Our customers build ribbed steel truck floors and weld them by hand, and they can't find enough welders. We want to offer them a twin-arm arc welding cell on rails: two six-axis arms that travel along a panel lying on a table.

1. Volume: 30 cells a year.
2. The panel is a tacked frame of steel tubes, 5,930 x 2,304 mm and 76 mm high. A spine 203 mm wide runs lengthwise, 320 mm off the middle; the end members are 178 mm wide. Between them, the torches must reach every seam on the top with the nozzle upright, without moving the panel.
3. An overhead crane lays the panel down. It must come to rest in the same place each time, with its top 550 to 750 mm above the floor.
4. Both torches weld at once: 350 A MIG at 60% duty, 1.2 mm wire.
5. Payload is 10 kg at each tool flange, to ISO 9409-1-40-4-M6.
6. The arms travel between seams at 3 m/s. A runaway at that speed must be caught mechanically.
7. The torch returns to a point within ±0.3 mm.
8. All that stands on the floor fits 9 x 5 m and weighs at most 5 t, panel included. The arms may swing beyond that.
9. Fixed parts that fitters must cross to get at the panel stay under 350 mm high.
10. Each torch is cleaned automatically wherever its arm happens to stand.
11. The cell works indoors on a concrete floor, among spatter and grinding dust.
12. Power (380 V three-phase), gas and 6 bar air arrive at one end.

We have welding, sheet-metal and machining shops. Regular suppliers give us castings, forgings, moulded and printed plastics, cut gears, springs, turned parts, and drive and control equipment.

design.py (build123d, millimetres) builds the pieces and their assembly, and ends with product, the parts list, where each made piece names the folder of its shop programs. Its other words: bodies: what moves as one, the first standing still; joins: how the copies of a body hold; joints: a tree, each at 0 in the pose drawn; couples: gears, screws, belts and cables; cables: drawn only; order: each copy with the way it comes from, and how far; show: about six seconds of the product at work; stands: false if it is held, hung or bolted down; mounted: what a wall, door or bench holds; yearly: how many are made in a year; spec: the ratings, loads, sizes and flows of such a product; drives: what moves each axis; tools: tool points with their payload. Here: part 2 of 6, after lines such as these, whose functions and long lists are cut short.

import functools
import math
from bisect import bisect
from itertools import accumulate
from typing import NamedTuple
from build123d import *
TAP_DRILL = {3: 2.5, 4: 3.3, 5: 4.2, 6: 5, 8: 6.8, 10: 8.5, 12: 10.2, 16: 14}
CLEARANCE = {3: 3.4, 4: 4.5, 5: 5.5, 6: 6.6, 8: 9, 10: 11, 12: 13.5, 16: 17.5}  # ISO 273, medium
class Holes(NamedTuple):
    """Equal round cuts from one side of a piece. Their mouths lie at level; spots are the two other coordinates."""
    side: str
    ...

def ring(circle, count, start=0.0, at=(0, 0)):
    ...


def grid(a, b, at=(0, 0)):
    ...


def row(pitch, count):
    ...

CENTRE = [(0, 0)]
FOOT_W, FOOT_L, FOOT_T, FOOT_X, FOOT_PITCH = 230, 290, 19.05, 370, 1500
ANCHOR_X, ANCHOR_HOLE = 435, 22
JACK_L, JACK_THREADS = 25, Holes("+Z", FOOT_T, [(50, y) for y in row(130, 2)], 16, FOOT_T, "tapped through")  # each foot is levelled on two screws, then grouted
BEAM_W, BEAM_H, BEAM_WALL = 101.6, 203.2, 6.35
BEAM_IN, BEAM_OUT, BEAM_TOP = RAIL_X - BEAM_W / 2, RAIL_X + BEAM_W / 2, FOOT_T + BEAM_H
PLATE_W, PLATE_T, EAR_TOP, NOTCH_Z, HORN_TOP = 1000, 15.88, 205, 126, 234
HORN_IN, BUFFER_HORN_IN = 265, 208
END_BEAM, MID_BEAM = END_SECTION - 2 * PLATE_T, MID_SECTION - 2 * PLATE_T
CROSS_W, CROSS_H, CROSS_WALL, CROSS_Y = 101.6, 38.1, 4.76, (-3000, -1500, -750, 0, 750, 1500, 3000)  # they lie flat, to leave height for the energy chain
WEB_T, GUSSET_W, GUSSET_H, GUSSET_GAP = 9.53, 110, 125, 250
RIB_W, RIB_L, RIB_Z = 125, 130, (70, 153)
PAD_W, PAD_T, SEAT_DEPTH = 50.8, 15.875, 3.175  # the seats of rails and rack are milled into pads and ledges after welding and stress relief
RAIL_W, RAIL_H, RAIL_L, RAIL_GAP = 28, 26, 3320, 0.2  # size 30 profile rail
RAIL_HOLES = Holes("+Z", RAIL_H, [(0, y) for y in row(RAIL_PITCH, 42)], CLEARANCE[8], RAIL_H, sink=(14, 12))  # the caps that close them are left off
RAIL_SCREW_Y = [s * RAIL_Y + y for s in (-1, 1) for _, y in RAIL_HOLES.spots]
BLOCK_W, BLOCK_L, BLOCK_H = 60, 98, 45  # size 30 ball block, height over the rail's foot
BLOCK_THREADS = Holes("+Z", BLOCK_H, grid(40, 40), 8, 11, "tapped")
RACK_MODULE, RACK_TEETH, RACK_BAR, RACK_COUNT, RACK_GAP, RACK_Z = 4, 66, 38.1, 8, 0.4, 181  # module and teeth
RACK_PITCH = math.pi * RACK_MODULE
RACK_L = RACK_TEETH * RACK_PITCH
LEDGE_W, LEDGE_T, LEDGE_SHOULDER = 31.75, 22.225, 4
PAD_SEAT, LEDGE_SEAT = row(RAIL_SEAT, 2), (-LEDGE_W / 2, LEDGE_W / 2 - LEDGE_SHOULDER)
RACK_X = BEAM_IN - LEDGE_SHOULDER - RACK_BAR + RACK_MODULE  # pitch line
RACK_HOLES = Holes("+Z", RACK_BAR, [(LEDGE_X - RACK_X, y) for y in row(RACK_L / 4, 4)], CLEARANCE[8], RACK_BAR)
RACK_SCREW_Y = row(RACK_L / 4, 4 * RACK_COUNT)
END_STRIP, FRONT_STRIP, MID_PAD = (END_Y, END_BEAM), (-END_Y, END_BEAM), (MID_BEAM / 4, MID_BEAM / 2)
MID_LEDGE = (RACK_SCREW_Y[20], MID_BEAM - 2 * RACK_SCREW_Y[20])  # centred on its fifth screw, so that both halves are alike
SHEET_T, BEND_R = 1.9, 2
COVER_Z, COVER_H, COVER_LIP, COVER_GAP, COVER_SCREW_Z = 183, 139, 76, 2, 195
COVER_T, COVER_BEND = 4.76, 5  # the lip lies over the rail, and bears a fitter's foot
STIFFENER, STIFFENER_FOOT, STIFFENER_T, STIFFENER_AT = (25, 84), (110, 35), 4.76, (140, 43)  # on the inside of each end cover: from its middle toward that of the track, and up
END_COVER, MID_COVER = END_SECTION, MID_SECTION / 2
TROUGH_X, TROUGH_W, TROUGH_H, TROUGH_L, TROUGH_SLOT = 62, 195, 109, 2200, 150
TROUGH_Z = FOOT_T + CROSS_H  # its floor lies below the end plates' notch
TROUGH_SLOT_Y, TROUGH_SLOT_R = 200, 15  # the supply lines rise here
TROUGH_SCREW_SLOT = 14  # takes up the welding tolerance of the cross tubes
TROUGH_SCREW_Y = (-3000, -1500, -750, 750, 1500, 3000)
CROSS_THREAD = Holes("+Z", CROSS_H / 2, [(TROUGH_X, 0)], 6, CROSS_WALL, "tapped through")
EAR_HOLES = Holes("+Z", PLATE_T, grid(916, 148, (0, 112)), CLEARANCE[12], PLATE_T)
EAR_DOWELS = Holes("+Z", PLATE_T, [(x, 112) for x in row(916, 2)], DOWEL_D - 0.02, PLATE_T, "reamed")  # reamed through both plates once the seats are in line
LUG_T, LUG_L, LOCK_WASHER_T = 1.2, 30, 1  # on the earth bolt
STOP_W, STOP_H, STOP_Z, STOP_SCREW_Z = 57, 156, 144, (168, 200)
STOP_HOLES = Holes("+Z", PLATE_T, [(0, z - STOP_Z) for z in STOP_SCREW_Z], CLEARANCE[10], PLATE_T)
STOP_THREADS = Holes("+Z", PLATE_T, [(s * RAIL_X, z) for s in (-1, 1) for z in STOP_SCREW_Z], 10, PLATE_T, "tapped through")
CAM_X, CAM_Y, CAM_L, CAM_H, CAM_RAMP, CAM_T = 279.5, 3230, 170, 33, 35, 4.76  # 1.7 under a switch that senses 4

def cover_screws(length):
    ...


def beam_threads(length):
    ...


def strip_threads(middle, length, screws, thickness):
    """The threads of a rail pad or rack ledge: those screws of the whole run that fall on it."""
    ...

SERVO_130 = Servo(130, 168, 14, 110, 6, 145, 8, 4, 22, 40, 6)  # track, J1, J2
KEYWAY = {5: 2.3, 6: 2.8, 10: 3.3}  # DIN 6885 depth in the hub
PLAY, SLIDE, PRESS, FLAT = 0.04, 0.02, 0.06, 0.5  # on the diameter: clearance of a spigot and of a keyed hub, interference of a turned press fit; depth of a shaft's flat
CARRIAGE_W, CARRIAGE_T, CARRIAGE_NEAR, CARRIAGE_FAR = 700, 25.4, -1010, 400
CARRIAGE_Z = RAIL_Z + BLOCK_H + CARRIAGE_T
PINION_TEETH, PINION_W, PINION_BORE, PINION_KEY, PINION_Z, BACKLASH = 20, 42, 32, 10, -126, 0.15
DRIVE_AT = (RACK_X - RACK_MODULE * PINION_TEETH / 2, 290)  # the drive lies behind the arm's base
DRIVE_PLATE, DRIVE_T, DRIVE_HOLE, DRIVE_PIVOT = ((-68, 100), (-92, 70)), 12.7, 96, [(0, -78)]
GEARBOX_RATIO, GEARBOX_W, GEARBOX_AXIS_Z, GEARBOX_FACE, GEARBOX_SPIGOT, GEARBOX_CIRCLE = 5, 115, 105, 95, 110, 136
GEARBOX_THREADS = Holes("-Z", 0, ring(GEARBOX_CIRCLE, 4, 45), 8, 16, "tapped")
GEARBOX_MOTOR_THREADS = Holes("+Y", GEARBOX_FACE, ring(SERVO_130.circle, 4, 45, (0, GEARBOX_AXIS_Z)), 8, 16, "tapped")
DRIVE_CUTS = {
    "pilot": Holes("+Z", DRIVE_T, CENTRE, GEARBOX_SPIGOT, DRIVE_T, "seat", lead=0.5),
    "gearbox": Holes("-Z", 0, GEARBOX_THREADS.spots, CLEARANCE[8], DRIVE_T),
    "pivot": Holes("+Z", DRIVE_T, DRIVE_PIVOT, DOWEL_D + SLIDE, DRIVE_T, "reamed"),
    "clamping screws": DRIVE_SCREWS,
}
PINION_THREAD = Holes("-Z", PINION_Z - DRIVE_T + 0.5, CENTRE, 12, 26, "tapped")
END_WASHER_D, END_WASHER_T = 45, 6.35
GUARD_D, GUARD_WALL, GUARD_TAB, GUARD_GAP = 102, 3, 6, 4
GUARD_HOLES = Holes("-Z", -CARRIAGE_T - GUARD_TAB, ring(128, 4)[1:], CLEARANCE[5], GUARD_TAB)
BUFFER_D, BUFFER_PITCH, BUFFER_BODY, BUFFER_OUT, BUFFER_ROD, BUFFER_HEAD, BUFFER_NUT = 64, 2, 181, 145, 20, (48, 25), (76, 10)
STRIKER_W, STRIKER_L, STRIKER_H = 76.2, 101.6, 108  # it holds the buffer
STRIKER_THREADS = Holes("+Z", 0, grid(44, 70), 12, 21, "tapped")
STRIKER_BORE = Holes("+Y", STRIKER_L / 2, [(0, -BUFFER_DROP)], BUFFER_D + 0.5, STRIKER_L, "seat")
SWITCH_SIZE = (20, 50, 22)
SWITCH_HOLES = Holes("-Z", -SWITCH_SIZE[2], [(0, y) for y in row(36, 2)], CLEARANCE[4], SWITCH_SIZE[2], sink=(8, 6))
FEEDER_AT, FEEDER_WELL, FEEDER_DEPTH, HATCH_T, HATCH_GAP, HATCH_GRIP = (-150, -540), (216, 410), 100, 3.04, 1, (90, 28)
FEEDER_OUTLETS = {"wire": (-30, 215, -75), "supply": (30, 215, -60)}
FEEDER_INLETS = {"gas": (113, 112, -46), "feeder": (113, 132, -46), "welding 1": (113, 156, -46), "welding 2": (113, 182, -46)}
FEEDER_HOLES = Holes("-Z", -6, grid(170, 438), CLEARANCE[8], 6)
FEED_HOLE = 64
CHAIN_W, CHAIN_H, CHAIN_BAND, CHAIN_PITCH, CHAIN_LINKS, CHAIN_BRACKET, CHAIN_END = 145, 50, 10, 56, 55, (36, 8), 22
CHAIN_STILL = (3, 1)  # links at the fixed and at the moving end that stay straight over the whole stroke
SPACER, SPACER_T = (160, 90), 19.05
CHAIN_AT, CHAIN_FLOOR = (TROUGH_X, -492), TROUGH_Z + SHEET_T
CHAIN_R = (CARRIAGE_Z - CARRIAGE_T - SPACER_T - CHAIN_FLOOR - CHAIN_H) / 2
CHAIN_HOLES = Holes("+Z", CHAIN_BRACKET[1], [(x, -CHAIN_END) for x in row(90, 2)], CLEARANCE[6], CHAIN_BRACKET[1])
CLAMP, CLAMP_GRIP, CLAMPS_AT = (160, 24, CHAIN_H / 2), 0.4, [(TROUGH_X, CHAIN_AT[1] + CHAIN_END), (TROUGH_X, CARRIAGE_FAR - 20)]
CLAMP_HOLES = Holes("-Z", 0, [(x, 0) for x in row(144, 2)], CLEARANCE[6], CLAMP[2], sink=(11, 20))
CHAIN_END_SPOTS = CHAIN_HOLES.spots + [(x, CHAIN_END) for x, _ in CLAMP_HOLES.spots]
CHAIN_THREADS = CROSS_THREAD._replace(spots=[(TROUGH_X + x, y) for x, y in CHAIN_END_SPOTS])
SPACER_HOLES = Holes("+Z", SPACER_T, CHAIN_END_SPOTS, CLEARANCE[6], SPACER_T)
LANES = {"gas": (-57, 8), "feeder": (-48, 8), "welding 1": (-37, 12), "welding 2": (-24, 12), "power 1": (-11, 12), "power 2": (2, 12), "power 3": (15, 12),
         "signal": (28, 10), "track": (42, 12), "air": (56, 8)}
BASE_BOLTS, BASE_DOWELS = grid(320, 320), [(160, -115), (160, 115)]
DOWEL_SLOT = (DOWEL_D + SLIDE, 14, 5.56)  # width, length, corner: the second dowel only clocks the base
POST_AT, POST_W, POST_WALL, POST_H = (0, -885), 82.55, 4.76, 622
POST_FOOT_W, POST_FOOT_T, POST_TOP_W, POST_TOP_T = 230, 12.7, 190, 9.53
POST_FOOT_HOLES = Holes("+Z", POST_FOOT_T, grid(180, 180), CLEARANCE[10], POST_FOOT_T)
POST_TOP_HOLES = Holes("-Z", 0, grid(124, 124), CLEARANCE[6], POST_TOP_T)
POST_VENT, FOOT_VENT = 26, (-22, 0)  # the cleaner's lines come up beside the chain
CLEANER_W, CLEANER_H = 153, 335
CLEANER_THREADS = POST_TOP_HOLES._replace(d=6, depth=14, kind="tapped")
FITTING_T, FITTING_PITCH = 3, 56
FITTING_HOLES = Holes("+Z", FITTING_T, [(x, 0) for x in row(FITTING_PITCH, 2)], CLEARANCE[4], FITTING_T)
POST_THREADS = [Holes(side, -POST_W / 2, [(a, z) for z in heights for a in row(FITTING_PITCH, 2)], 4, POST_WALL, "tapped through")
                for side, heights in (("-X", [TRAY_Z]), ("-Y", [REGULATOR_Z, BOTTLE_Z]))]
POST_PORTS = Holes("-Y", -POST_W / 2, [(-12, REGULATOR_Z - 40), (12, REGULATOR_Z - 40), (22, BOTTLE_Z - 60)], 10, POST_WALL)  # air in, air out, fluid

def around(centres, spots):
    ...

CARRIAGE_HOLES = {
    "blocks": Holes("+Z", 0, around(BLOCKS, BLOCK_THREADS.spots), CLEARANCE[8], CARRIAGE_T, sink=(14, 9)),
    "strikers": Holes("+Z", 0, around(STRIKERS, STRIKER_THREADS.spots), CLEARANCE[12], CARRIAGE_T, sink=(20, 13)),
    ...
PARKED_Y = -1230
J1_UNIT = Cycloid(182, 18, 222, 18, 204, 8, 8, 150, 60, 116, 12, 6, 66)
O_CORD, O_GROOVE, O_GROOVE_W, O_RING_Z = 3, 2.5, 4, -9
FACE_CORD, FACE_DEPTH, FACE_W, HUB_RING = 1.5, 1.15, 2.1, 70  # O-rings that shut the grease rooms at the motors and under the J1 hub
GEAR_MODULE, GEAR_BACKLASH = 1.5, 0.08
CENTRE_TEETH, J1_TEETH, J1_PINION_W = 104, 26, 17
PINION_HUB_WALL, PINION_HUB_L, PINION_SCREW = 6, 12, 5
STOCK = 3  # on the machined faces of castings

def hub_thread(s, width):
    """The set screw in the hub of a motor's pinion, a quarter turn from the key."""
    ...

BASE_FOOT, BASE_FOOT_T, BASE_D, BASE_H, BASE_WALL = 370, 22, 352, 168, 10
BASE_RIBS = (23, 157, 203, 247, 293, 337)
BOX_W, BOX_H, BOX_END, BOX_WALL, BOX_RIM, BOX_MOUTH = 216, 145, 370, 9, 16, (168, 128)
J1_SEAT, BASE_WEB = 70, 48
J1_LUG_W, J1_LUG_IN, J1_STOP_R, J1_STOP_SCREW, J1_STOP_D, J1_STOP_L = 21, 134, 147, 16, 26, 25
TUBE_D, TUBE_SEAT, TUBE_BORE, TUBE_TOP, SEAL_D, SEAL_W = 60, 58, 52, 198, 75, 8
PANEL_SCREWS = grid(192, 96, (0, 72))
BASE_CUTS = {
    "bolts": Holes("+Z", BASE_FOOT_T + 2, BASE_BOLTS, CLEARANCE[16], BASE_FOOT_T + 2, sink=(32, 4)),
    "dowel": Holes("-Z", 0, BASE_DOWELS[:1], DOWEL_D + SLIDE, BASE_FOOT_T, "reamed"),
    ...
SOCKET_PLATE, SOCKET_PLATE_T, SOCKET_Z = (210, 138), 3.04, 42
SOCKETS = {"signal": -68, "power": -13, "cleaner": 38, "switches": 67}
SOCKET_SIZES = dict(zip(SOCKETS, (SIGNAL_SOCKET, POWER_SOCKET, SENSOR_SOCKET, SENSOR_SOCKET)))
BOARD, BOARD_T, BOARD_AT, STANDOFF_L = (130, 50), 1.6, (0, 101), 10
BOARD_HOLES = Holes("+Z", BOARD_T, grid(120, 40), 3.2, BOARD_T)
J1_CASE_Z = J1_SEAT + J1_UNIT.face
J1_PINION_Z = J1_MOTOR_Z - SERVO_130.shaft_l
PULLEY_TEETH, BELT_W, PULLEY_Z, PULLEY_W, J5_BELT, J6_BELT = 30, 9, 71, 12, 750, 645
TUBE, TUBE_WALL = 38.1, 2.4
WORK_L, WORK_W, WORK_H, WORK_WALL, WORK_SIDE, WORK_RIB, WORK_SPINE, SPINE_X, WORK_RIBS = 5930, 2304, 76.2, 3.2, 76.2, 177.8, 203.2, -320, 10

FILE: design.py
# The crane lays the panel against three stops, two on the far side and one at the back; four legs are anchored
LUG_PLATE_T, PANEL_STOP, TABLE_FOOT, TABLE_ANCHOR = 6.35, (45, 60, 10, 35), (38, 60, 38), (12, 14)  # stop: length, height, lead-in, upright face; foot: width, length, hole; stud, hole
# Facing the stops, two screws in lugs push the panel home. They press low on its tubes, near the bottom wall, which keeps them from denting the side
PUSH_LUG, PUSH_LUG_T, PUSH_GAP, PUSH_SCREW_L = (38, 32), 19.05, 33, 60  # lug: width and height, thickness, distance from the panel
PUSH_THREAD = Holes("+Z", PUSH_LUG_T, [(0, PUSH_LUG[1] / 2)], 16, PUSH_LUG_T, "tapped through")
WORK_PITCH = (WORK_L - WORK_RIB) / (WORK_RIBS - 1)
WORK_INSIDE = WORK_W / 2 - WORK_SIDE
RACK_AT, STAND_W, STAND_D, SHELF_Z, SHELF_T = 3725, 1125, 775, (115, 1140), 3.04
STAND_AT, ANGLE_T = (-18, -18), 4.76  # its legs are angles, with the shelves inside them
STAND_LEG = (TUBE, TUBE, ANGLE_T, SHELF_Z[1])
SOURCE_AT, SOURCE, SOURCE_FEET = (-360, 5), (310, 700, 480), 20
CONTROLLER_AT, CONTROLLER, PLINTH, DOOR_T = (220, -65), (505, 540, 710), 110, 18
RISER_H = 260  # the lower controller stands on two trestles
SOURCE_Z, CONTROLLER_Z = SHELF_Z, (SHELF_Z[0] + RISER_H, SHELF_Z[1])
SOURCE_SOCKETS = [(100, SOURCE[1] / 2 + 12, SOURCE_FEET + 255 - z) for z in row(50, 5)]  # gas, feeder, welding current, control, work lead
DOOR_SOCKETS = [(x, CONTROLLER[1] / 2 + DOOR_T + 30, PLINTH + 50) for x in row(60, 6)]  # welder, stop loop, arm power, signals, track motor, earth


# ================================================================ lofted bodies
def section(x, y0, y1, z0, z1, n, mid, slope, side):
    """The outline across X at x: y0 to y1 wide at height mid, z0 to z1 high. n: 2 an ellipse, 3 full, 6 nearly square; (above, below) if they differ. Both halves lean in from mid by slope, the draft."""
    y, half, edges = (y0 + y1) / 2, (y1 - y0) / 2, []
    for high, power in zip((z1 - mid, z0 - mid), n if isinstance(n, tuple) else (n, n)):
        if abs(high) < 1e-6:
            edges.append(Edge.make_line((x, y1, mid), (x, y0, mid)))
            continue
        lean = min(slope * abs(high), 0.6 * half)
        turns = [k * math.pi / 400 for k in range(401)]
        rise = [abs(math.sin(t)) ** (2 / power) if 0 < k < 400 else 0 for k, t in enumerate(turns)]
        fine = [Vector(x, y + (half - lean * r) * math.copysign(abs(math.cos(t)) ** (2 / power), math.cos(t)), mid + high * r) for t, r in zip(turns, rise)]
        run = [0, *accumulate((b - a).length for a, b in zip(fine, fine[1:]))]
        spots = [(bisect(run, s := run[-1] * k / 12) - 1, s) for k in range(1, 12)]
        points = [fine[0], *(fine[i] + (fine[i + 1] - fine[i]) * ((s - run[i]) / (run[i + 1] - run[i])) for i, s in spots), fine[-1]]
        ways = [Vector(0, -lean, way * high).normalized() * (run[-1] / 12) for way in (1, -1)]
        edges.append(Edge.make_spline(points, ways, parameters=list(range(13)), scale=False))
    return Wire([edges[side < 0], Edge.make_line((x, y0, mid), (x, y1, mid))] if side else edges)


def rounded(s, depth, how):
    """Rows that close the end s over depth: a "dome", a barrel about "y" or "z" (which narrows at its tip, for draft), or "flat" with an edge of that radius."""
    x, y0, y1, z0, z1, n, mid = s
    y, out = (y0 + y1) / 2, []
    for f in (0.12, 0.2, 0.3, 0.4, 0.5, 0.6, 0.7, 0.8, 0.87, 0.93, 0.97, 0.99, 1):
        fy, fz = {"dome": (f, f), "y": (1, f), "z": (f, 1 - (1 - f) ** 4 * 1.3), "flat": (1, 1)}[how]
        edge = abs(depth) * (1 - f) * (how == "flat")
        out.append((x + depth * (1 - math.sqrt(1 - f * f)), y + (y0 - y) * fy + edge, y + (y1 - y) * fy - edge, mid + (z0 - mid) * fz + edge, mid + (z1 - mid) * fz - edge, n, mid))
    return out


def even(rows):
    """Rows at even steps, on curves that pass through the given ones and never overshoot them: a loft through uneven sections bulges."""
    flat = [(*r[:5], *(r[5] if isinstance(r[5], tuple) else (r[5], r[5])), r[6]) for r in rows]
    steps = [math.hypot(b[0] - a[0], max(abs(v - u) for u, v in zip(a[1:5], b[1:5]))) for a, b in zip(flat, flat[1:])]
    rates = [[(v - u) / h for u, v in zip(a, b)] for a, b, h in zip(flat, flat[1:], steps)]
    slopes = [rates[0], *([2 * p * q / (p + q) if p * q > 0 else 0 for p, q in zip(a, b)] for a, b in zip(rates, rates[1:])), rates[-1]]
    out, count = [], min(max(round(sum(steps) / 15), 20), 40)
    for i in range(count):
        s, k = i * sum(steps) / (count - 1), 0
        while k < len(steps) - 1 and s > steps[k]:
            s, k = s - steps[k], k + 1
        t, h = s / steps[k], steps[k]
        r = [(1 + 2 * t) * (1 - t) ** 2 * a + t * (1 - t) ** 2 * h * p + t * t * (3 - 2 * t) * b + t * t * (t - 1) * h * q for a, b, p, q in zip(flat[k], flat[k + 1], slopes[k], slopes[k + 1])]
        out.append((*r[:5], (r[5], r[6]), r[7]))
    return out


def laid(rows, wall, start, end, past):
    rows = [(*r[:5], r[5] if len(r) > 5 else 2.5, r[6] if len(r) > 6 else (r[3] + r[4]) / 2) for r in rows]
    if wall:
        slope = lambda k, i: (rows[min(k + 1, len(rows) - 1)][i] - rows[max(k - 1, 0)][i]) / (rows[min(k + 1, len(rows) - 1)][0] - rows[max(k - 1, 0)][0])
        rows = [(r[0], *(r[i] + wall * math.hypot(1, slope(k, i)) * (1 if i % 2 else -1) for i in range(1, 5)), *r[5:]) for k, r in enumerate(rows)]
    for way, how in ((1, start), (-1, end)):
        first, rest = (rows[0], rows[1:]) if way > 0 else (rows[-1], rows[-2::-1])
        first = (first[0] + way * (wall if how else -past * bool(wall)), *first[1:])
        rows = ((rounded(first, way * max(how[0] - wall, 1), how[1]) if how else [first]) + rest)[::way]
    return even(rows)


def body(rows, wall=0.0, start=None, end=None, side=0, past=1.0, draft=1.5, at=Plane.XY):
    """A smooth solid along X through rows (x, y0, y1, z0, z1, n, mid); n and mid may be left off; mid = z0 (a flat bottom) is for solid bodies with square or dome ends only.
    start, end: (depth, "dome", "y", "z" or "flat") closes that end inside the first or last x, round or with an edge radius, and the next row lies further in than depth; None cuts it square and leaves it open.
    With wall: the room inside, which runs past an open end. side: 1 or -1 gives only what lies above or below mid; a room then reaches 1 past it, so that a half shell is the one less the other. at: where X, Y and Z lie."""
    rows = [(*r[:6], r[6] - side * bool(wall)) for r in laid(rows, wall, start, end, past)]
    near = [(rows[max(k - 1, 0)], rows[min(k + 1, len(rows) - 1)]) for k in range(len(rows))]
    steep = [min(math.hypot(1, max(abs(b[1] - a[1]), abs(b[2] - a[2])) / (b[0] - a[0])), 4) for a, b in near]
    return Solid.make_loft([at * section(*r, math.tan(math.radians(draft)) * s, side) for r, s in zip(rows, steep)])


# ================================================================ features that many pieces share
def prism(outline, z0, z1, taper=0.0, corner=0.0, plane=Plane.XY, mode=Mode.ADD):
    """An outline, given as corners or as a sketch, extruded from z0 to z1; taper narrows it on the way."""
    if isinstance(outline, list):
        with BuildSketch() as drawn:
            Polygon(*outline, align=None)
            if corner:
                fillet(drawn.vertices(), corner)
        outline = drawn.sketch
    for face in outline.faces():
        face = plane.offset(z0) * (face if (face.normal_at().Z > 0) == (z1 > z0) else -face)
        extrude(face, abs(z1 - z0), taper=taper, mode=mode)


def block(x0, x1, y0, y1, z0, z1, corner=0.0, taper=0.0, mode=Mode.ADD):
    prism([(x0, y0), (x1, y0), (x1, y1), (x0, y1)], z0, z1, taper, corner, mode=mode)


def rounds(d, z0, z1, spots=CENTRE, plane=Plane.XY, mode=Mode.ADD):
    add([Solid.make_cylinder(d / 2, abs(z1 - z0), Plane(plane.from_local_coords((x, y, min(z0, z1))), plane.x_dir, plane.z_dir)) for x, y in spots], mode=mode)


def turned(profile, plane=Plane.XY, mode=Mode.ADD):
    """A profile of (diameter, z) revolved about the plane's z."""
    outline = Wire.make_polygon([(d / 2, 0, z) for d, z in profile])
    revolve(plane * Face(outline), Axis(plane.origin, plane.z_dir), mode=mode)


def drill(*groups):
    cutters = []
    for h in groups:
        (wide, sunk), profile = h.sink, [(0, 0)]
        profile += [(wide, 0), (wide, -sunk), (h.d, -sunk)] if wide else [(h.d + 2 * h.lead, 0), (h.d, -h.lead)] if h.lead else [(h.d, 0)]
        profile += [(h.d, -h.depth)] + ([(TAP_DRILL[h.d], -h.depth), (TAP_DRILL[h.d], -h.drilled)] if h.kind == "tapped" else []) + [(0, -h.drilled)]
        cutter = Solid.revolve(Face(Wire.make_polygon([(d / 2, 0, z) for d, z in profile])), 360, Axis.Z)
        cutters += [place * cutter for place in h.places()]
    add(cutters, mode=Mode.SUBTRACT)


ALONG_X = Plane.YZ  # local x, y, z are y, z, x
ALONG_Y = Plane.ZX  # local x, y, z are z, x, y
SIDEWAYS = Plane.XZ  # local x, y, z are x, z, -y


def tube(w, h, wall, length, plane, *holes):
    """Rectangular tube about the plane's z; w lies along the plane's x."""
    with BuildPart() as part:
        with BuildSketch(plane):
            RectangleRounded(w, h, 2 * wall)
            RectangleRounded(w - 2 * wall, h - 2 * wall, wall, mode=Mode.SUBTRACT)
        extrude(amount=length / 2, both=True)
        if holes:
            drill(*holes)
    return part.part


def plate(outline, thickness, *holes):
    with BuildPart() as part:
        extrude(outline, thickness, dir=(0, 0, 1))
        if holes:
            drill(*holes)
    return part.part


def gear_outline(module, teeth, backlash):
    """Involute teeth of 20 degrees with round roots, with the middle of a tooth on +x."""
    pressure, pitch = math.radians(20), module * teeth / 2
    base, tip, root = pitch * math.cos(pressure), pitch + module, pitch - 1.25 * module
    involute = lambda a: math.tan(a) - a
    half = lambda r: (math.pi * module / 2 - backlash) / (2 * pitch) + involute(pressure) - involute(math.acos(min(base / r, 1)))
    foot, edges = root + 0.58 * module, []
    start, sweep_in = max(base, foot), 0.34 * module / root
    for k in range(teeth):
        turn = 2 * math.pi * k / teeth
        at = lambda r, side, more=0.0, turn=turn: Vector(r * math.cos(turn + side * (half(r) + more)), r * math.sin(turn + side * (half(r) + more)))
        for side in (-1, 1):
            edges.append(Edge.make_three_point_arc(at(start, side), at((start + tip) / 2, side), at(tip, side)))
            if start > foot:
                edges.append(Edge.make_line(at(foot, side), at(start, side)))
            flank, corner, floor = at(foot, side), at(root, side), at(root, side, sweep_in)
            edges.append(Edge.make_three_point_arc(flank, corner + (flank + floor - corner * 2) * 0.3, floor))
        edges.append(Edge.make_three_point_arc(at(tip, -1), at(tip, 0), at(tip, 1)))
        edges.append(Edge.make_line(at(root, 1, sweep_in), at(root, -1, sweep_in, turn + 2 * math.pi / teeth)))
    return Face(Wire(edges))


def keyway(bore, key, z0, z1):
    block(0, bore / 2 + KEYWAY[key], -key / 2, key / 2, z0, z1, mode=Mode.SUBTRACT)


def key_on(shaft, key, z0, z1):
    block(0, shaft / 2 + KEYWAY[key] - 0.3, -key / 2 + 0.01, key / 2 - 0.01, z0, z1)


def spur_gear(module, teeth, backlash, width, bore, key=0, set_screw=None):
    """One with a set screw has a hub for it."""
    length = width + PINION_HUB_L * bool(set_screw)
    with BuildPart() as part:
        extrude(gear_outline(module, teeth, backlash), width, dir=(0, 0, 1))
        if set_screw:
            rounds(2 * set_screw.level, width, length)
            drill(set_screw)
        turned([(0, 0), (bore + 1, 0), (bore, 0.5), (bore, length - 0.5), (bore + 1, length), (0, length)], mode=Mode.SUBTRACT)
        if key:
            keyway(bore, key, 0, length)
    return part.part


def motor_pinion(s, teeth, width):
    return spur_gear(GEAR_MODULE, teeth, GEAR_BACKLASH, width, s.shaft + SLIDE, s.key, hub_thread(s, width))


# ================================================================ track bed
def beam(length):
    return tube(BEAM_H, BEAM_W, BEAM_WALL, length, ALONG_Y, beam_threads(length))


def make_end_beam():
    return beam(END_BEAM)


def make_middle_beam():
    return beam(MID_BEAM)


def make_cross_tube():
    return tube(CROSS_W, CROSS_H, CROSS_WALL, 2 * BEAM_IN, ALONG_X, CROSS_THREAD)


def make_middle_cross_tube():
    return tube(CROSS_W, CROSS_H, CROSS_WALL, 2 * BEAM_IN, ALONG_X, CHAIN_THREADS)


def strip(width, thickness, length, seat, holes):
    """Flat bar with a seat milled from seat[0] to seat[1] across it."""
    with BuildPart() as part:
        Box(width, length, thickness)
        block(*seat, -length / 2, length / 2, thickness / 2 - SEAT_DEPTH, thickness / 2, mode=Mode.SUBTRACT)
        drill(holes)
    return part.part


def rail_pad(middle, length):
    return strip(PAD_W, PAD_T, length, PAD_SEAT, strip_threads(middle, length, RAIL_SCREW_Y, PAD_T))


def rack_ledge(middle, length):
    return strip(LEDGE_W, LEDGE_T, length, LEDGE_SEAT, strip_threads(middle, length, RACK_SCREW_Y, LEDGE_T))


def make_end_rail_pad():
    return rail_pad(*END_STRIP)


def make_middle_rail_pad():
    return rail_pad(*MID_PAD)


def make_end_rack_ledge():
    return rack_ledge(*END_STRIP)


def make_front_rack_ledge():
    return rack_ledge(*FRONT_STRIP)


def make_middle_rack_ledge():
    return rack_ledge(*MID_LEDGE)


def bed_plate_outline(left_horn, sunk=False):
    """Two ears for the bolts, two horns that shut the beams, and a notch; between the sections it is sunk for the trough."""
    half, out = PLATE_W / 2, math.floor(BEAM_OUT)
    left, right = [TROUGH_X + x for x in row(TROUGH_W + 20, 2)]
    way_through = [(right, NOTCH_Z), (right, TROUGH_Z - 1), (left, TROUGH_Z - 1), (left, NOTCH_Z)] if sunk else []
    with BuildSketch() as outline:
        Polygon((-half, FOOT_T), (half, FOOT_T), (half, EAR_TOP), (out, EAR_TOP), (out, HORN_TOP), (HORN_IN, HORN_TOP), (HORN_IN, NOTCH_Z), *way_through, (-left_horn, NOTCH_Z),
                (-left_horn, HORN_TOP), (-out, HORN_TOP), (-out, EAR_TOP), (-half, EAR_TOP), align=None)
        fillet([v for v in outline.vertices() if abs(v.X) > half - 1], 15)
        fillet([v for v in outline.vertices() if abs(v.X) < out - 1 and v.Y < NOTCH_Z + 1], 8)
    return outline.sketch


def make_joint_plate():
    return plate(bed_plate_outline(HORN_IN, True), PLATE_T, EAR_HOLES, EAR_DOWELS)


def make_end_plate():
    return plate(bed_plate_outline(BUFFER_HORN_IN), PLATE_T, EAR_HOLES)


def make_stop_plate():
    return plate(bed_plate_outline(BUFFER_HORN_IN), PLATE_T, EAR_HOLES, STOP_THREADS)


def make_stop_bar():
    with BuildSketch() as outline, Locations((0, STOP_H / 2)):
        RectangleRounded(STOP_W, STOP_H, 3)
    return plate(outline.sketch, PLATE_T, STOP_HOLES)


def make_foot():
    with BuildSketch() as outline:
        RectangleRounded(FOOT_W, FOOT_L, 8)
        with Locations((ANCHOR_X - FOOT_X, 0)):
            Circle(ANCHOR_HOLE / 2, mode=Mode.SUBTRACT)
    return plate(outline.sketch, FOOT_T, JACK_THREADS)


def web(width, height):
    """A triangle with blunt tips, and a snipe that clears the weld in its corner."""
    with BuildSketch() as outline:
        Polygon((12, 0), (width, 0), (width, 6), (6, height), (0, height), (0, 12), align=None)
    return plate(outline.sketch, WEB_T)


def make_gusset():
    return web(GUSSET_W, GUSSET_H)


def make_ear_rib():
    return web(RIB_W, RIB_L)


def make_limit_cam():
    with BuildSketch() as outline:
        Polygon((-CAM_L / 2, 0), (CAM_L / 2, 0), (CAM_L / 2, 4), (CAM_L / 2 - CAM_RAMP, CAM_H), (CAM_RAMP - CAM_L / 2, CAM_H), (-CAM_L / 2, 4), align=None)
    return plate(outline.sketch, CAM_T)


def make_rack():
    """The pitch line is the y axis, and the teeth point to -x. Each end lies in a gap."""
    m, lean, half = RACK_MODULE, math.tan(math.radians(20)), (RACK_L - RACK_GAP) / 2
    gap = (RACK_PITCH / 2 + BACKLASH) / 2
    teeth = [(x, y + s * (RACK_PITCH / 2 - gap + x * lean)) for y in row(RACK_PITCH, RACK_TEETH) for s, x in ((-1, 1.25 * m), (-1, -m), (1, -m), (1, 1.25 * m))]
    with BuildPart() as part:
        prism([(RACK_BAR - m, half), (RACK_BAR - m, -half), (1.25 * m, -half), *teeth, (1.25 * m, half)], 0, RACK_BAR)
        drill(RACK_HOLES)
    return part.part


def folded(line, length, x0, thickness=SHEET_T, bend=BEND_R):
    """Sheet along a line of (y, z) in its middle, with round bends, extruded along x."""
    with BuildSketch(ALONG_X.offset(x0)) as section_of_it:
        with BuildLine():
            FilletPolyline(*line, radius=bend + thickness / 2)
        trace(line_width=thickness)
    extrude(section_of_it.sketch, length, dir=(1, 0, 0))


def rail_cover(length):
    """Its outer face is z = 0, and the lip folds in over the carriage. The lower corners clear the plates' ears."""
    half, t = (length - COVER_GAP) / 2, COVER_T
    with BuildPart() as part:
        folded([(0, t / 2), (COVER_H - t / 2, t / 2), (COVER_H - t / 2, COVER_LIP)], 2 * half, -half, t, COVER_BEND)
        for s in (-1, 1):
            block(s * (half - PLATE_T - 2), s * half, 0, EAR_TOP - COVER_Z + 2, 0, t, mode=Mode.SUBTRACT)
        drill(cover_holes(length))
    return part.part


def cover_holes(length):
    return Holes("-Z", 0, [(x, COVER_SCREW_Z - COVER_Z) for x in cover_screws(length)], CLEARANCE[6], COVER_T)  # wide, for the beams' tolerance


def make_end_rail_cover():
    return rail_cover(END_COVER)


def make_cover_stiffener():
    with BuildSketch() as outline:
        for size in (STIFFENER, STIFFENER_FOOT):
            Rectangle(*size, align=(Align.CENTER, Align.MIN))
        fillet(outline.vertices(), 5)
    return plate(outline.sketch, STIFFENER_T)


def make_middle_rail_cover():
    return rail_cover(MID_COVER)


def trough_holes(middle):
    return Holes("+Z", SHEET_T, [(y - middle, 0) for y in TROUGH_SCREW_Y if abs(y - middle) < TROUGH_L / 2], CLEARANCE[6], SHEET_T)


def middle_trough_holes():
    """Its own screws, and those of the chain's fixed end."""
    return trough_holes(0)._replace(spots=trough_holes(0).spots + [(y, -x) for x, y in CHAIN_END_SPOTS])


def trough_channel(x1):
    side, t, x0 = (TROUGH_W - SHEET_T) / 2, SHEET_T, -(TROUGH_L - COVER_GAP) / 2
    folded([(-side, TROUGH_H), (-side, t / 2), (side, t / 2), (side, TROUGH_H)], x1 - x0, x0)


def trough_slot(out=0.0):
    with BuildSketch() as slot, Locations((TROUGH_SLOT_Y, 0)):
        RectangleRounded(TROUGH_SLOT + 2 * out, TROUGH_SLOT + 2 * out, TROUGH_SLOT_R + out)
    return slot.sketch


def screw_slots(holes):
    with BuildSketch() as slots, Locations(*holes.spots):
        SlotOverall(TROUGH_SCREW_SLOT, holes.d)
    return slots.sketch


def make_middle_trough():
    with BuildPart() as part:
        trough_channel((TROUGH_L - COVER_GAP) / 2)
        prism(trough_slot(), 0, SHEET_T, mode=Mode.SUBTRACT)
        prism(screw_slots(middle_trough_holes()), 0, SHEET_T, mode=Mode.SUBTRACT)
    return part.part


def make_end_trough():
    with BuildPart() as part:
        trough_channel((TROUGH_L - COVER_GAP) / 2)
        prism(screw_slots(trough_holes(TROUGH_L)), 0, SHEET_T, mode=Mode.SUBTRACT)
    return part.part


def make_trough_grommet():
    with BuildPart() as part:
        prism(trough_slot(0.05), -4, SHEET_T)
        prism(trough_slot(6), SHEET_T, SHEET_T + 2)
        prism(trough_slot(-3), -4, SHEET_T + 2, mode=Mode.SUBTRACT)
    return part.part


def make_trough_cap():
    with BuildSketch() as outline, Locations((0, TROUGH_H / 2)):
        RectangleRounded(TROUGH_W, TROUGH_H, BEND_R + SHEET_T)
    return plate(outline.sketch, SHEET_T)


def rail_section(clear):
    w, h = RAIL_W / 2 + clear, RAIL_H + clear
    right = [(w, 0), (w, 7), (w - 4, 11), (w - 4, 15), (w, 19), (w, h - 2), (w - 2, h)]
    return right + [(-x, z) for x, z in reversed(right)]


def make_rail():
    with BuildPart() as part:
        prism(rail_section(0), -RAIL_L / 2, RAIL_L / 2, plane=SIDEWAYS)
        drill(RAIL_HOLES)
    return part.part


def make_runner_block():
    with BuildPart() as part:
        block(-BLOCK_W / 2, BLOCK_W / 2, -35, 35, 6, BLOCK_H)
        block(-BLOCK_W / 2 + 1, BLOCK_W / 2 - 1, -BLOCK_L / 2, BLOCK_L / 2, 6, BLOCK_H - 1)  # end caps with scrapers
        prism(rail_section(0.05), -BLOCK_L / 2, BLOCK_L / 2, plane=SIDEWAYS, mode=Mode.SUBTRACT)
        drill(BLOCK_THREADS)
    return part.part


def make_buffer():
    """Its collar bears on the striker at z = 0; the rod is drawn extended."""
    (collar, thick), (head, long) = BUFFER_NUT, BUFFER_HEAD
    with BuildPart() as part:
        turned([(0, -BUFFER_BODY), (BUFFER_D - 3, -BUFFER_BODY), (BUFFER_D, 1.5 - BUFFER_BODY), (BUFFER_D, 0), (collar, 0), (collar, thick), (BUFFER_ROD, thick), (BUFFER_ROD, BUFFER_OUT - long),
                (head, BUFFER_OUT - long), (head, BUFFER_OUT - 2), (head - 4, BUFFER_OUT), (0, BUFFER_OUT)])
    return part.part


def make_buffer_nut():
    d, thick = BUFFER_NUT
    with BuildPart() as part:
        turned([(BUFFER_D, 0), (d, 0), (d, thick), (BUFFER_D, thick)])
        rounds(6, 0, thick, ring(d, 4, 45), mode=Mode.SUBTRACT)  # for a hook spanner
    return part.part


def make_earth_lug():
    """Its barrel lies along +x."""
    with BuildPart() as part:
        rounds(22, 0, LUG_T)
        block(0, LUG_L - 10, -4, 4, 0, LUG_T)
        rounds(8, LUG_L - 14, LUG_L, [(0, 4)], ALONG_X)
        rounds(13, 0, LUG_T, mode=Mode.SUBTRACT)
    return part.part


def make_earth_lock_washer():
    return make_ring(13, 20.5, 0, LOCK_WASHER_T)


def anchor(stud, hole, foot):
    """What stands above the floor: the stud in the resin that fills the foot's hole, washer and nut."""
    with BuildPart() as part:
        rounds(stud, 0, foot + 1.5 * stud)
        rounds(hole - 0.1, 0, foot)
        rounds(2.5 * stud, foot, foot + 3)
        with BuildSketch(Plane.XY.offset(foot + 3)):
            RegularPolygon(0.75 * stud, 6, major_radius=False)
        extrude(amount=stud - 2)
    return part.part


def make_anchor():
    return anchor(16, ANCHOR_HOLE, FOOT_T)


def make_table_anchor():
    return anchor(*TABLE_ANCHOR, LUG_PLATE_T)


# ================================================================ servo motors
def servo_case(s):
    """Flange and stator, with channels down the corners for the screws' heads."""
    end, half = -0.6 * s.length, s.frame / 2
    with BuildPart() as part:
        block(-half, half, -half, half, end, 0)
        rounds(s.circle + 2.4 * s.screw, end, 0, mode=Mode.INTERSECT)
        rounds(2 * s.screw + 1, end, -s.flange, ring(s.circle, 4, 45), mode=Mode.SUBTRACT)
        rounds(3.2 * s.screw, end, -s.flange, ring(s.circle + 2 * s.screw, 4, 45), mode=Mode.SUBTRACT)
        turned([(0, 0), (s.spigot - PLAY, 0), (s.spigot - PLAY, s.spigot_h - 0.5), (s.spigot - 1, s.spigot_h), (0, s.spigot_h)])
        rounds(s.shaft + 0.1, end, s.spigot_h, mode=Mode.SUBTRACT)
        rounds(0.5 * s.frame + 1, 0.9 * end - 0.1, 0.2 * end + 0.1, mode=Mode.SUBTRACT)
        drill(s.holes())
    return part.part


def servo_rotor(s):
    """Shaft, magnet drum, brake disc and code disc."""
    with BuildPart() as part:
        rounds(s.shaft, -0.92 * s.length, s.shaft_l)
        chamfer(part.edges().sort_by(Axis.Z)[-1], 0.5)
        rounds(0.5 * s.frame, -0.54 * s.length, -0.12 * s.length)
        rounds(0.6 * s.frame, -0.72 * s.length, -0.69 * s.length)
        rounds(0.45 * s.frame, -0.9 * s.length, -0.89 * s.length)
        if s.key:
            key_on(s.shaft, s.key, s.shaft_l - 4 * s.key, s.shaft_l - 1)
        else:
            block(s.shaft / 2 - FLAT, s.shaft, -s.shaft, s.shaft, s.shaft_l - PULLEY_W, s.shaft_l, mode=Mode.SUBTRACT)
    return part.part


def servo_brake(s):
    with BuildPart() as part:
        rounds(0.93 * s.frame, -0.8 * s.length, -0.6 * s.length)
        rounds(s.shaft + 1, -0.8 * s.length, -0.6 * s.length, mode=Mode.SUBTRACT)
        rounds(0.6 * s.frame + 1, -0.72 * s.length - 0.2, -0.69 * s.length + 0.2, mode=Mode.SUBTRACT)
    return part.part


def servo_encoder(s):
    """The encoder in its cap, with the keyed plug of the motor's one cable."""
    with BuildPart() as part:
        rounds(0.7 * s.frame, -s.length, -0.8 * s.length)
        fillet(part.edges().sort_by(Axis.Z)[0], 0.06 * s.frame)
        rounds(0.12 * s.frame + 5, 0, s.plug[1], [(s.plug[2], 0)], ALONG_Y)
        rounds(0.55 * s.frame, -0.94 * s.length, -0.8 * s.length, mode=Mode.SUBTRACT)
    return part.part


# ================================================================ carriage, drive and torch cleaner
def carriage_outline():
    with BuildSketch() as outline:
        with Locations((0, (CARRIAGE_NEAR + CARRIAGE_FAR) / 2)):
            RectangleRounded(CARRIAGE_W, CARRIAGE_FAR - CARRIAGE_NEAR, 12)
        Circle(FEED_HOLE / 2, mode=Mode.SUBTRACT)
        with Locations(DRIVE_AT):
            Circle(DRIVE_HOLE / 2, mode=Mode.SUBTRACT)
        with Locations(FEEDER_AT):
            RectangleRounded(*FEEDER_WELL, 20, mode=Mode.SUBTRACT)
    return outline.sketch


def make_carriage_plate():
    with BuildPart() as part:
        extrude(carriage_outline(), -CARRIAGE_T)
        drill(*CARRIAGE_HOLES.values())
    return part.part


def make_striker():
    with BuildPart() as part:
        block(-STRIKER_W / 2, STRIKER_W / 2, -STRIKER_L / 2, STRIKER_L / 2, -STRIKER_H, 0)
        drill(STRIKER_THREADS, STRIKER_BORE)
    return part.part


def make_limit_switch():
    """Two inductive heads in one block: home, then overtravel."""
    w, l, h = SWITCH_SIZE
    with BuildPart() as part:
        block(-w / 2, w / 2, -l / 2, l / 2, -h, 0, corner=2)
        rounds(10, -h - 1, -h, [(0, y) for y in row(14, 2)])
        rounds(8, -w / 2 - 8, 0, [(0, -h / 2)], ALONG_X)
        drill(SWITCH_HOLES)
    return part.part


def make_cable_clamp():
    """One half. Screwed shut, two of them squeeze each line by CLAMP_GRIP."""
    w, l, h = CLAMP
    with BuildPart() as part:
        block(-w / 2, w / 2, -l / 2, l / 2, 0, h, corner=3)
        for x, d in LANES.values():
            rounds(d - CLAMP_GRIP, -l / 2, l / 2, [(h, x)], ALONG_Y, Mode.SUBTRACT)
        drill(CLAMP_HOLES)
    return part.part


def make_chain_spacer():
    with BuildSketch() as outline:
        RectangleRounded(*SPACER, 6)
    return plate(outline.sketch, SPACER_T, SPACER_HOLES)


CHAIN_FIRST = -CHAIN_END - CHAIN_BRACKET[0] / 2  # where the links begin, from each end's origin
CHAIN_BEND = CHAIN_FIRST + (PARKED_Y + CHAIN_AT[1] - CHAIN_LINKS * CHAIN_PITCH + math.pi * CHAIN_R) / 2
CHAIN_NUTS = CHAIN_HOLES._replace(d=6, kind="tapped through")


def chain_end(links, holes):
    """An end bracket of the energy chain, with the links that never go round its bend."""
    (long, thick), half = CHAIN_BRACKET, CHAIN_W / 2
    with BuildPart() as part:
        block(-half, half, CHAIN_FIRST, CHAIN_FIRST + long, 0, thick)
        for x in (-half, half - CHAIN_BAND):
            block(x, x + CHAIN_BAND, CHAIN_FIRST - links * CHAIN_PITCH, CHAIN_FIRST + long, 0, CHAIN_H)
        with Locations(*[(0, CHAIN_FIRST - (k + 0.5) * CHAIN_PITCH, CHAIN_H / 2 + z) for k in range(links) for z in row(38.5, 2)]):
            Box(CHAIN_W, 18, 3.5)  # crossbars
        drill(holes)
    return part.part


def make_chain_fixed_end():
    return chain_end(CHAIN_STILL[0], CHAIN_HOLES)


def make_chain_moving_end():
    return chain_end(CHAIN_STILL[1], CHAIN_NUTS)

def make_wire_feeder():
    """Four-roll push feeder with its gas valve and a 200 mm spool, in an open case; z = 0 is the carriage's underside."""
    (w, l), floor = [size / 2 - HATCH_GAP for size in FEEDER_WELL], 3 - FEEDER_DEPTH
    with BuildPart() as part:
        block(-w, w, -l, l, -FEEDER_DEPTH, CARRIAGE_T - HATCH_T, corner=19)
        block(-98, 98, -l - 26, l + 26, -6, 0, corner=8)
        block(3 - w, w - 3, 3 - l, l - 3, floor, CARRIAGE_T, corner=16, mode=Mode.SUBTRACT)
        turned([(0, floor), (50, floor), (50, -60), (200, -60), (200, -56), (180, -56), (180, -9), (200, -9), (200, -5), (70, -5), (70, 10), (0, 10)], Plane.XY.shift_origin((0, -95, 0)))
        block(-70, 90, 50, l - 3, floor, -30, corner=6)
        rounds(37, -30, -15, grid(38, 56, (FEEDER_OUTLETS["wire"][0], 120)))  # feed rolls
        for x, y, z in FEEDER_OUTLETS.values():
            rounds(26, l - 1, y, [(z, x)], ALONG_Y)
        for name, (x, y, z) in FEEDER_INLETS.items():
            rounds(LANES[name][1] + 8, w - 1, x, [(y, z)], ALONG_X)
        drill(FEEDER_HOLES)
    return part.part


def make_feeder_hatch():
    """It lies on the rim of the feeder's case, and lifts out by its grip."""
    w, l = [size - 2 * HATCH_GAP for size in FEEDER_WELL]
    with BuildSketch() as outline:
        RectangleRounded(w, l, 19)
        with Locations((0, l / 2 - 40)):
            SlotOverall(*HATCH_GRIP, mode=Mode.SUBTRACT)
    return plate(outline.sketch, HATCH_T)


def drive_plate_outline():
    (left, right), (near, far) = DRIVE_PLATE
    with BuildSketch() as outline, Locations(((left + right) / 2, (near + far) / 2)):
        RectangleRounded(right - left, far - near, 8)
    return outline.sketch


def make_drive_plate():
    return plate(drive_plate_outline(), DRIVE_T, *DRIVE_CUTS.values())


def make_track_gearbox():
    half = GEARBOX_W / 2
    with BuildPart() as part:
        block(-60, 60, -60, 60, 0, 22, corner=8)
        turned([(0, -70), (70, -70), (80, -10), (GEARBOX_SPIGOT - 2, -10), (GEARBOX_SPIGOT - PLAY, -9), (GEARBOX_SPIGOT - PLAY, 0), (104, 0), (104, 50), (0, 50)])
        block(-half, half, -half, half, GEARBOX_AXIS_Z - half, GEARBOX_AXIS_Z + half, corner=6)
        prism(grid(SERVO_130.frame, SERVO_130.frame, (GEARBOX_AXIS_Z, 0)), half, GEARBOX_FACE, corner=6, plane=ALONG_Y)
        turned([(0, -70), (40.1, -70), (40.1, 9.9), (85, 9.9), (85, 40.1), (40.1, 40.1), (40.1, 125), (0, 125)], mode=Mode.SUBTRACT)
        turned([(0, 15), (36.1, 15), (36.1, 29.9), (51, 29.9), (51, 45.1), (36.1, 45.1), (36.1, GEARBOX_FACE - 7), (SERVO_130.spigot, GEARBOX_FACE - 7), (SERVO_130.spigot, GEARBOX_FACE), (0, GEARBOX_FACE)],
               Plane((0, 0, GEARBOX_AXIS_Z), z_dir=(0, 1, 0)), Mode.SUBTRACT)
        drill(GEARBOX_THREADS, GEARBOX_MOTOR_THREADS)
    return part.part


def make_track_gearbox_output():
    low = PINION_Z - DRIVE_T
    top = low + PINION_W
    with BuildPart() as part:
        turned([(0, PINION_THREAD.level), (PINION_BORE - 2, PINION_THREAD.level), (PINION_BORE - 0.02, low + 1.5), (PINION_BORE - 0.02, top), (40, top), (40, 10), (84, 10), (84, 40), (40, 40), (40, 124), (0, 124)])
        key_on(PINION_BORE, PINION_KEY, low + 4, top - 3)
        drill(PINION_THREAD)
    return part.part


def input_sleeve(s):
    """The keyed bore of a reducer's input, about the motor's shaft."""
    rounds(s.shaft + SLIDE, 0, s.shaft_l + 1, mode=Mode.SUBTRACT)
    keyway(s.shaft, s.key, 0, s.shaft_l + 1)


def make_track_gearbox_input():
    """In the motor's coordinates."""
    with BuildPart() as part:
        turned([(0, 9), (36, 9), (36, GEARBOX_FACE - 45), (50, GEARBOX_FACE - 45), (50, GEARBOX_FACE - 30), (36, GEARBOX_FACE - 30), (36, GEARBOX_FACE - 21), (0, GEARBOX_FACE - 21)])
        input_sleeve(SERVO_130)
    return part.part


def make_track_pinion():
    return spur_gear(RACK_MODULE, PINION_TEETH, BACKLASH, PINION_W, PINION_BORE, PINION_KEY)


def make_pinion_guard():
    """A cup round the pinion, cut away where the rack passes; z is the carriage's."""
    top, floor, rack_tip = -CARRIAGE_T, PINION_Z - GUARD_GAP, RACK_X - RACK_MODULE - DRIVE_AT[0]
    with BuildPart() as part:
        rounds(GUARD_D, floor - GUARD_WALL, top)
        with BuildSketch(Plane.XY.offset(top)):
            for x, y in GUARD_HOLES.spots:
                SlotCenterPoint((x / 2, y / 2), (x, y), 14)
        extrude(amount=-GUARD_TAB)
        rounds(GUARD_D - 2 * GUARD_WALL, floor, top, mode=Mode.SUBTRACT)
        rounds(END_WASHER_D + 2 * GUARD_GAP, floor - GUARD_WALL, floor, mode=Mode.SUBTRACT)
        block(rack_tip - GUARD_GAP, GUARD_D, -GUARD_D, GUARD_D, floor - GUARD_WALL, RACK_Z + RACK_BAR + GUARD_GAP - CARRIAGE_Z, mode=Mode.SUBTRACT)
        drill(GUARD_HOLES)
    return part.part


def make_end_washer():
    with BuildSketch() as outline:
        Circle(END_WASHER_D / 2)
        Circle(CLEARANCE[12] / 2, mode=Mode.SUBTRACT)
    return plate(outline.sketch, END_WASHER_T)


def post_plate(width, thickness, holes, vent=(0, 0)):
    with BuildSketch() as outline:
        RectangleRounded(width, width, 4)
        with Locations(vent):
            Circle(POST_VENT / 2, mode=Mode.SUBTRACT)
    return plate(outline.sketch, thickness, holes)


def make_post_foot():
    return post_plate(POST_FOOT_W, POST_FOOT_T, POST_FOOT_HOLES, FOOT_VENT)


def make_post_top():
    return post_plate(POST_TOP_W, POST_TOP_T, POST_TOP_HOLES)


def make_post():
    return tube(POST_W, POST_W, POST_WALL, POST_H, Plane.XY.offset(POST_H / 2), *POST_THREADS, POST_PORTS)


def make_torch_cleaner():
    """Reamer and sprayer in a case, with the nozzle clamp and wire cutter on its side."""
    half, top = CLEANER_W / 2, CLEANER_H
    with BuildPart() as part:
        block(-half, half, -half, half, 0, top - 130, corner=6)
        block(-half - 3, half + 3, -half - 3, half + 3, top - 130, top - 8, corner=6)
        block(-half, -10, -half, half, top - 8, top, corner=6)
        block(35, half, -half, half, top - 8, top, corner=6)
        block(-half - 25, -half, 10, half, top - 170, top - 15, corner=4)
        block(-half - 85, -half, -25, 60, top - 105, top - 70, corner=6)
        block(-half - 85, -half - 60, -25, 60, top - 70, top - 25, corner=4)
        block(-half - 50, -half, -40, -10, top - 60, top - 20, corner=4)
        rounds(26, top - 70, top - 5, [(-half - 40, 25)])
        rounds(14, top - 40, top, [(-half - 40, 25)], mode=Mode.SUBTRACT)
        rounds(12, half, half + 14, [(-half + 12, top - 135)], ALONG_X)
        rounds(POST_VENT - 2, -8, 0)  # plug for its lead, air and fluid
        drill(CLEANER_THREADS)
    return part.part


def fitting_tab(drop):
    """Fittings hang from a tab with two screws; z = 0 is the post's face and y is up."""
    block(-36, 36, -drop, 8, 0, FITTING_T, corner=4)


def make_spatter_tray():
    with BuildPart() as part:
        fitting_tab(72)
        prism([(FITTING_T, -72), (95, -72), (125, -12), (FITTING_T, -12)], -35, 35, plane=Plane((0, 0, 0), x_dir=(0, 0, 1), z_dir=(-1, 0, 0)))
        prism([(FITTING_T + 2, -70), (93.5, -70), (122.5, -12), (FITTING_T + 2, -12)], -33, 33, plane=Plane((0, 0, 0), x_dir=(0, 0, 1), z_dir=(-1, 0, 0)), mode=Mode.SUBTRACT)
        drill(FITTING_HOLES)
    return part.part


def make_air_regulator():
    with BuildPart() as part:
        fitting_tab(55)
        block(-22, 22, -58, -22, FITTING_T, 80, corner=3)
        rounds(30, -118, -58, [(62, 0)], ALONG_Y)
        rounds(22, -22, 2, [(62, 0)], ALONG_Y)
        rounds(34, 80, 96, [(0, -40)])
        rounds(14, -40, 40, [(-40, 30)], ALONG_X)
        drill(FITTING_HOLES)
    return part.part


def make_oil_bottle():
    with BuildPart() as part:
        fitting_tab(150)
        block(-10, 66, -152, -38, FITTING_T, 112, corner=10)
        block(-12, 68, -156, -100, FITTING_T, 116, corner=3)
        rounds(50, -38, -12, [(60, 28)], ALONG_Y)
        drill(FITTING_HOLES)
    return part.part


# ================================================================ cycloidal reducers of J1 to J3
def cycloid_case(c):
    pilot, bore, race = c.pilot - PLAY, c.hub - 14 + 0.1, c.hub - 4
    groove = (O_RING_Z - O_GROOVE_W / 2, O_RING_Z + O_GROOVE_W / 2)
    with BuildPart() as part:
        turned([(bore, -c.back), (pilot - 2, -c.back), (pilot, 1 - c.back), (pilot, groove[0]), (c.pilot - 2 * O_GROOVE, groove[0]), (c.pilot - 2 * O_GROOVE, groove[1]), (pilot, groove[1]),
                (pilot, 0), (c.flange, 0), (c.flange, c.flange_t), (bore, c.flange_t), (bore, 8.1), (race, 8.1), (race, -8.1), (bore, -8.1)])
        drill(c.case_holes())
    return part.part


def cycloid_output(c, stem):
    """The carrier, with its main bearing as a ridge. The input runs in a bore of stem, and is held by a collar."""
    hub, neck, bore = c.hub - PLAY, c.hub - 14, stem + 0.1
    inside = [(c.bore, c.face), (c.bore, 14)] if c.bore < stem else [(0, c.face), (0, 14)]
    with BuildPart() as part:
        turned([(bore, 1 - c.back), (neck, 1 - c.back), (neck, -8), (neck + 9, -8), (neck + 9, 8), (neck, 8), (neck, c.flange_t + 1), (hub, c.flange_t + 1), (hub, c.face - 1), (hub - 2, c.face),
                *inside, (bore, 14), (bore, 10.1), (bore + 9, 10.1), (bore + 9, 1.9), (bore, 1.9)])
        drill(c.hub_threads(), *[c.hub_pin()] * bool(c.pin))
    return part.part


def cycloid_input(c, s, motor_face):
    """The input gear on the motor's shaft, in the motor's coordinates; the case's seat lies motor_face ahead."""
    with BuildPart() as part:
        turned([(0, s.spigot_h + 3), (c.bore, s.spigot_h + 3), (c.bore, motor_face + 2), (c.bore + 8, motor_face + 2), (c.bore + 8, motor_face + 10), (0, motor_face + 10)])
        input_sleeve(s)
    return part.part


CENTRE_STEM = 82


def make_j1_centre_gear():
    """The hollow input of the J1 reducer, in the reducer's coordinates."""
    near, far = J1_CASE_Z - J1_PINION_Z - 1, J1_CASE_Z - J1_PINION_Z - J1_PINION_W + 1
    with BuildPart() as part:
        extrude(Plane.XY.offset(far) * gear_outline(GEAR_MODULE, CENTRE_TEETH, GEAR_BACKLASH), near - far, dir=(0, 0, 1))
        turned([(0, near), (CENTRE_STEM, near), (CENTRE_STEM, 2), (CENTRE_STEM + 8, 2), (CENTRE_STEM + 8, 10), (0, 10)])
        rounds(J1_UNIT.bore, far, 10, mode=Mode.SUBTRACT)
    return part.part


def make_j1_pinion():
    return motor_pinion(SERVO_130, J1_TEETH, J1_PINION_W)


# ================================================================ base
DRAFT = 1.5


def drafted(d, rise):
    """A cast diameter after a rise along its draft."""
    return d - 2 * rise * math.tan(math.radians(DRAFT))


@functools.cache
def base_outside():
    inside, boss = BASE_D - 2 * BASE_WALL, J1_SEAT + 6 + STOCK
    with BuildPart() as part:
        block(-BASE_FOOT / 2, BASE_FOOT / 2, -BASE_FOOT / 2, BASE_FOOT / 2, -STOCK, BASE_FOOT_T, corner=24, taper=DRAFT)
        turned([(0, 0), (BASE_D + 8, 0), (BASE_D + 8, BASE_FOOT_T + 1), (BASE_D, BASE_FOOT_T + 6), (drafted(BASE_D, BASE_H - BASE_FOOT_T), BASE_H), (0, BASE_H)])
        block(-BOX_W / 2 - 2, BOX_W / 2 + 2, 100, BOX_END + 2 * STOCK, -STOCK, BOX_H, corner=6, taper=DRAFT)
        for turn in BASE_RIBS:
            ends = [Wire.make_polygon([(168, -t, z), (out, -t, z), (out, t, z), (168, t, z)]) for z, out, t in ((BASE_FOOT_T - 1, 198, 7), (BASE_H - 25, 173, 4))]
            add(Solid.make_loft(ends, ruled=True).rotate(Axis.Z, turn))
        # the bowl for the reducer, with the seat standing in its middle
        turned([(0, BASE_H), (inside - 4, BASE_H), (drafted(inside - 4, BASE_H - J1_SEAT), J1_SEAT), (inside - 24, BASE_WEB + 14), (190, BASE_WEB + 14), (176, boss), (0, boss)], mode=Mode.SUBTRACT)
        block(-J1_LUG_W / 2, J1_LUG_W / 2, J1_LUG_IN, inside / 2 + 4, BASE_WEB + 12, BASE_H - 2, corner=4, taper=DRAFT)
    return part.part


@functools.cache
def base_core():
    """The room for the cables: under the seat, through the wall and up into the box."""
    inside = BASE_D - 2 * BASE_WALL
    with BuildPart() as part:
        turned([(0, -STOCK), (inside + 2, -STOCK), (drafted(inside + 2, BASE_WEB), BASE_WEB - 6), (inside - 14, BASE_WEB), (150, BASE_WEB), (146, BASE_WEB - 2), (0, BASE_WEB - 2)])
        block(-60, 60, 140, 220, -STOCK, BASE_WEB - 2, taper=DRAFT)
        block(-BOX_W / 2 + BOX_WALL - 2, BOX_W / 2 - BOX_WALL + 2, BASE_D / 2 - 2, BOX_END - BOX_RIM, -STOCK, BOX_H - BOX_WALL, corner=14, taper=DRAFT)
        block(-BOX_MOUTH[0] / 2 - 3, BOX_MOUTH[0] / 2 + 3, BOX_END - 40, BOX_END + 30, -STOCK, BOX_MOUTH[1], taper=DRAFT)
    return part.part


def make_base():
    with BuildPart() as part:
        add(base_outside())
        add(base_core(), mode=Mode.SUBTRACT)
        split(bisect_by=Plane.XY, keep=Keep.TOP)
        split(bisect_by=ALONG_Y.offset(BOX_END), keep=Keep.BOTTOM)
        drill(*BASE_CUTS.values())
        prism(grid(*DOWEL_SLOT[:2], BASE_DOWELS[1]), 0, BASE_FOOT_T, corner=DOWEL_SLOT[2], mode=Mode.SUBTRACT)
    return part.part


CABLE_TUBE = [(TUBE_BORE + 3, BASE_WEB), (TUBE_SEAT - 1, BASE_WEB), (TUBE_SEAT + PRESS, BASE_WEB + 1.5), (TUBE_SEAT + PRESS, J1_SEAT - FACE_DEPTH), (TUBE_D + 3, J1_SEAT - FACE_DEPTH), (TUBE_D + 3, J1_SEAT + 4),
              (TUBE_D, J1_SEAT + 4), (TUBE_D, TUBE_TOP - 3), (TUBE_D - 2, TUBE_TOP), (TUBE_BORE + 3, TUBE_TOP), (TUBE_BORE, TUBE_TOP - 1.5), (TUBE_BORE, BASE_WEB + 1.5)]


def make_cable_tube():
    with BuildPart() as part:
        turned(CABLE_TUBE)
    return part.part


def plate_grommet(hole, length):
    """It lines a hole of the carriage, with its collar below z = 0."""
    bore = hole - 7
    with BuildPart() as part:
        turned([(bore + 1, -2), (hole + 4, -2), (hole + 4, 0), (hole + 0.1, 0), (hole + 0.1, length - 1), (hole - 1, length), (bore, length), (bore, -1.5)])
    return part.part


def make_grommet():
    return plate_grommet(POST_VENT, 12)


def make_feed_grommet():
    return plate_grommet(FEED_HOLE, 25)


def make_shaft_seal():
    with BuildPart() as part:
        turned([(SEAL_D + 0.1, SEAL_W), (SEAL_D + 0.1, 0), (SEAL_D - 4, 0), (SEAL_D - 4, 6), (TUBE_D + 4, 6), (TUBE_D + 3, 1), (TUBE_D - 0.4, 2.5), (TUBE_D + 1, SEAL_W)])
    return part.part


SOCKET_PLATE_CUTS = {  # the plate's y is up, and its z points away from the base
    "screws": Holes("+Z", SOCKET_PLATE_T, PANEL_SCREWS, CLEARANCE[5], SOCKET_PLATE_T),
    **{name: Holes("+Z", SOCKET_PLATE_T, around([(x, SOCKET_Z)], SOCKET_SIZES[name][2].spots), 4 if name == "power" else 3, SOCKET_PLATE_T, "tapped through") for name, x in SOCKETS.items()},
    "standoffs": Holes("+Z", SOCKET_PLATE_T, around([BOARD_AT], BOARD_HOLES.spots), 4.2, SOCKET_PLATE_T),
}


def socket_plate_outline():
    with BuildSketch() as outline:
        with Locations((0, BOX_H / 2)):
            RectangleRounded(*SOCKET_PLATE, 4)
        for name, x in SOCKETS.items():
            with Locations((x, SOCKET_Z)):
                Circle(SOCKET_SIZES[name][1] / 2 + 0.5, mode=Mode.SUBTRACT)
    return outline.sketch


def make_connector_plate():
    return plate(socket_plate_outline(), SOCKET_PLATE_T, *SOCKET_PLATE_CUTS.values())


PLUG_L, SOCKET_BACK = 45, 18
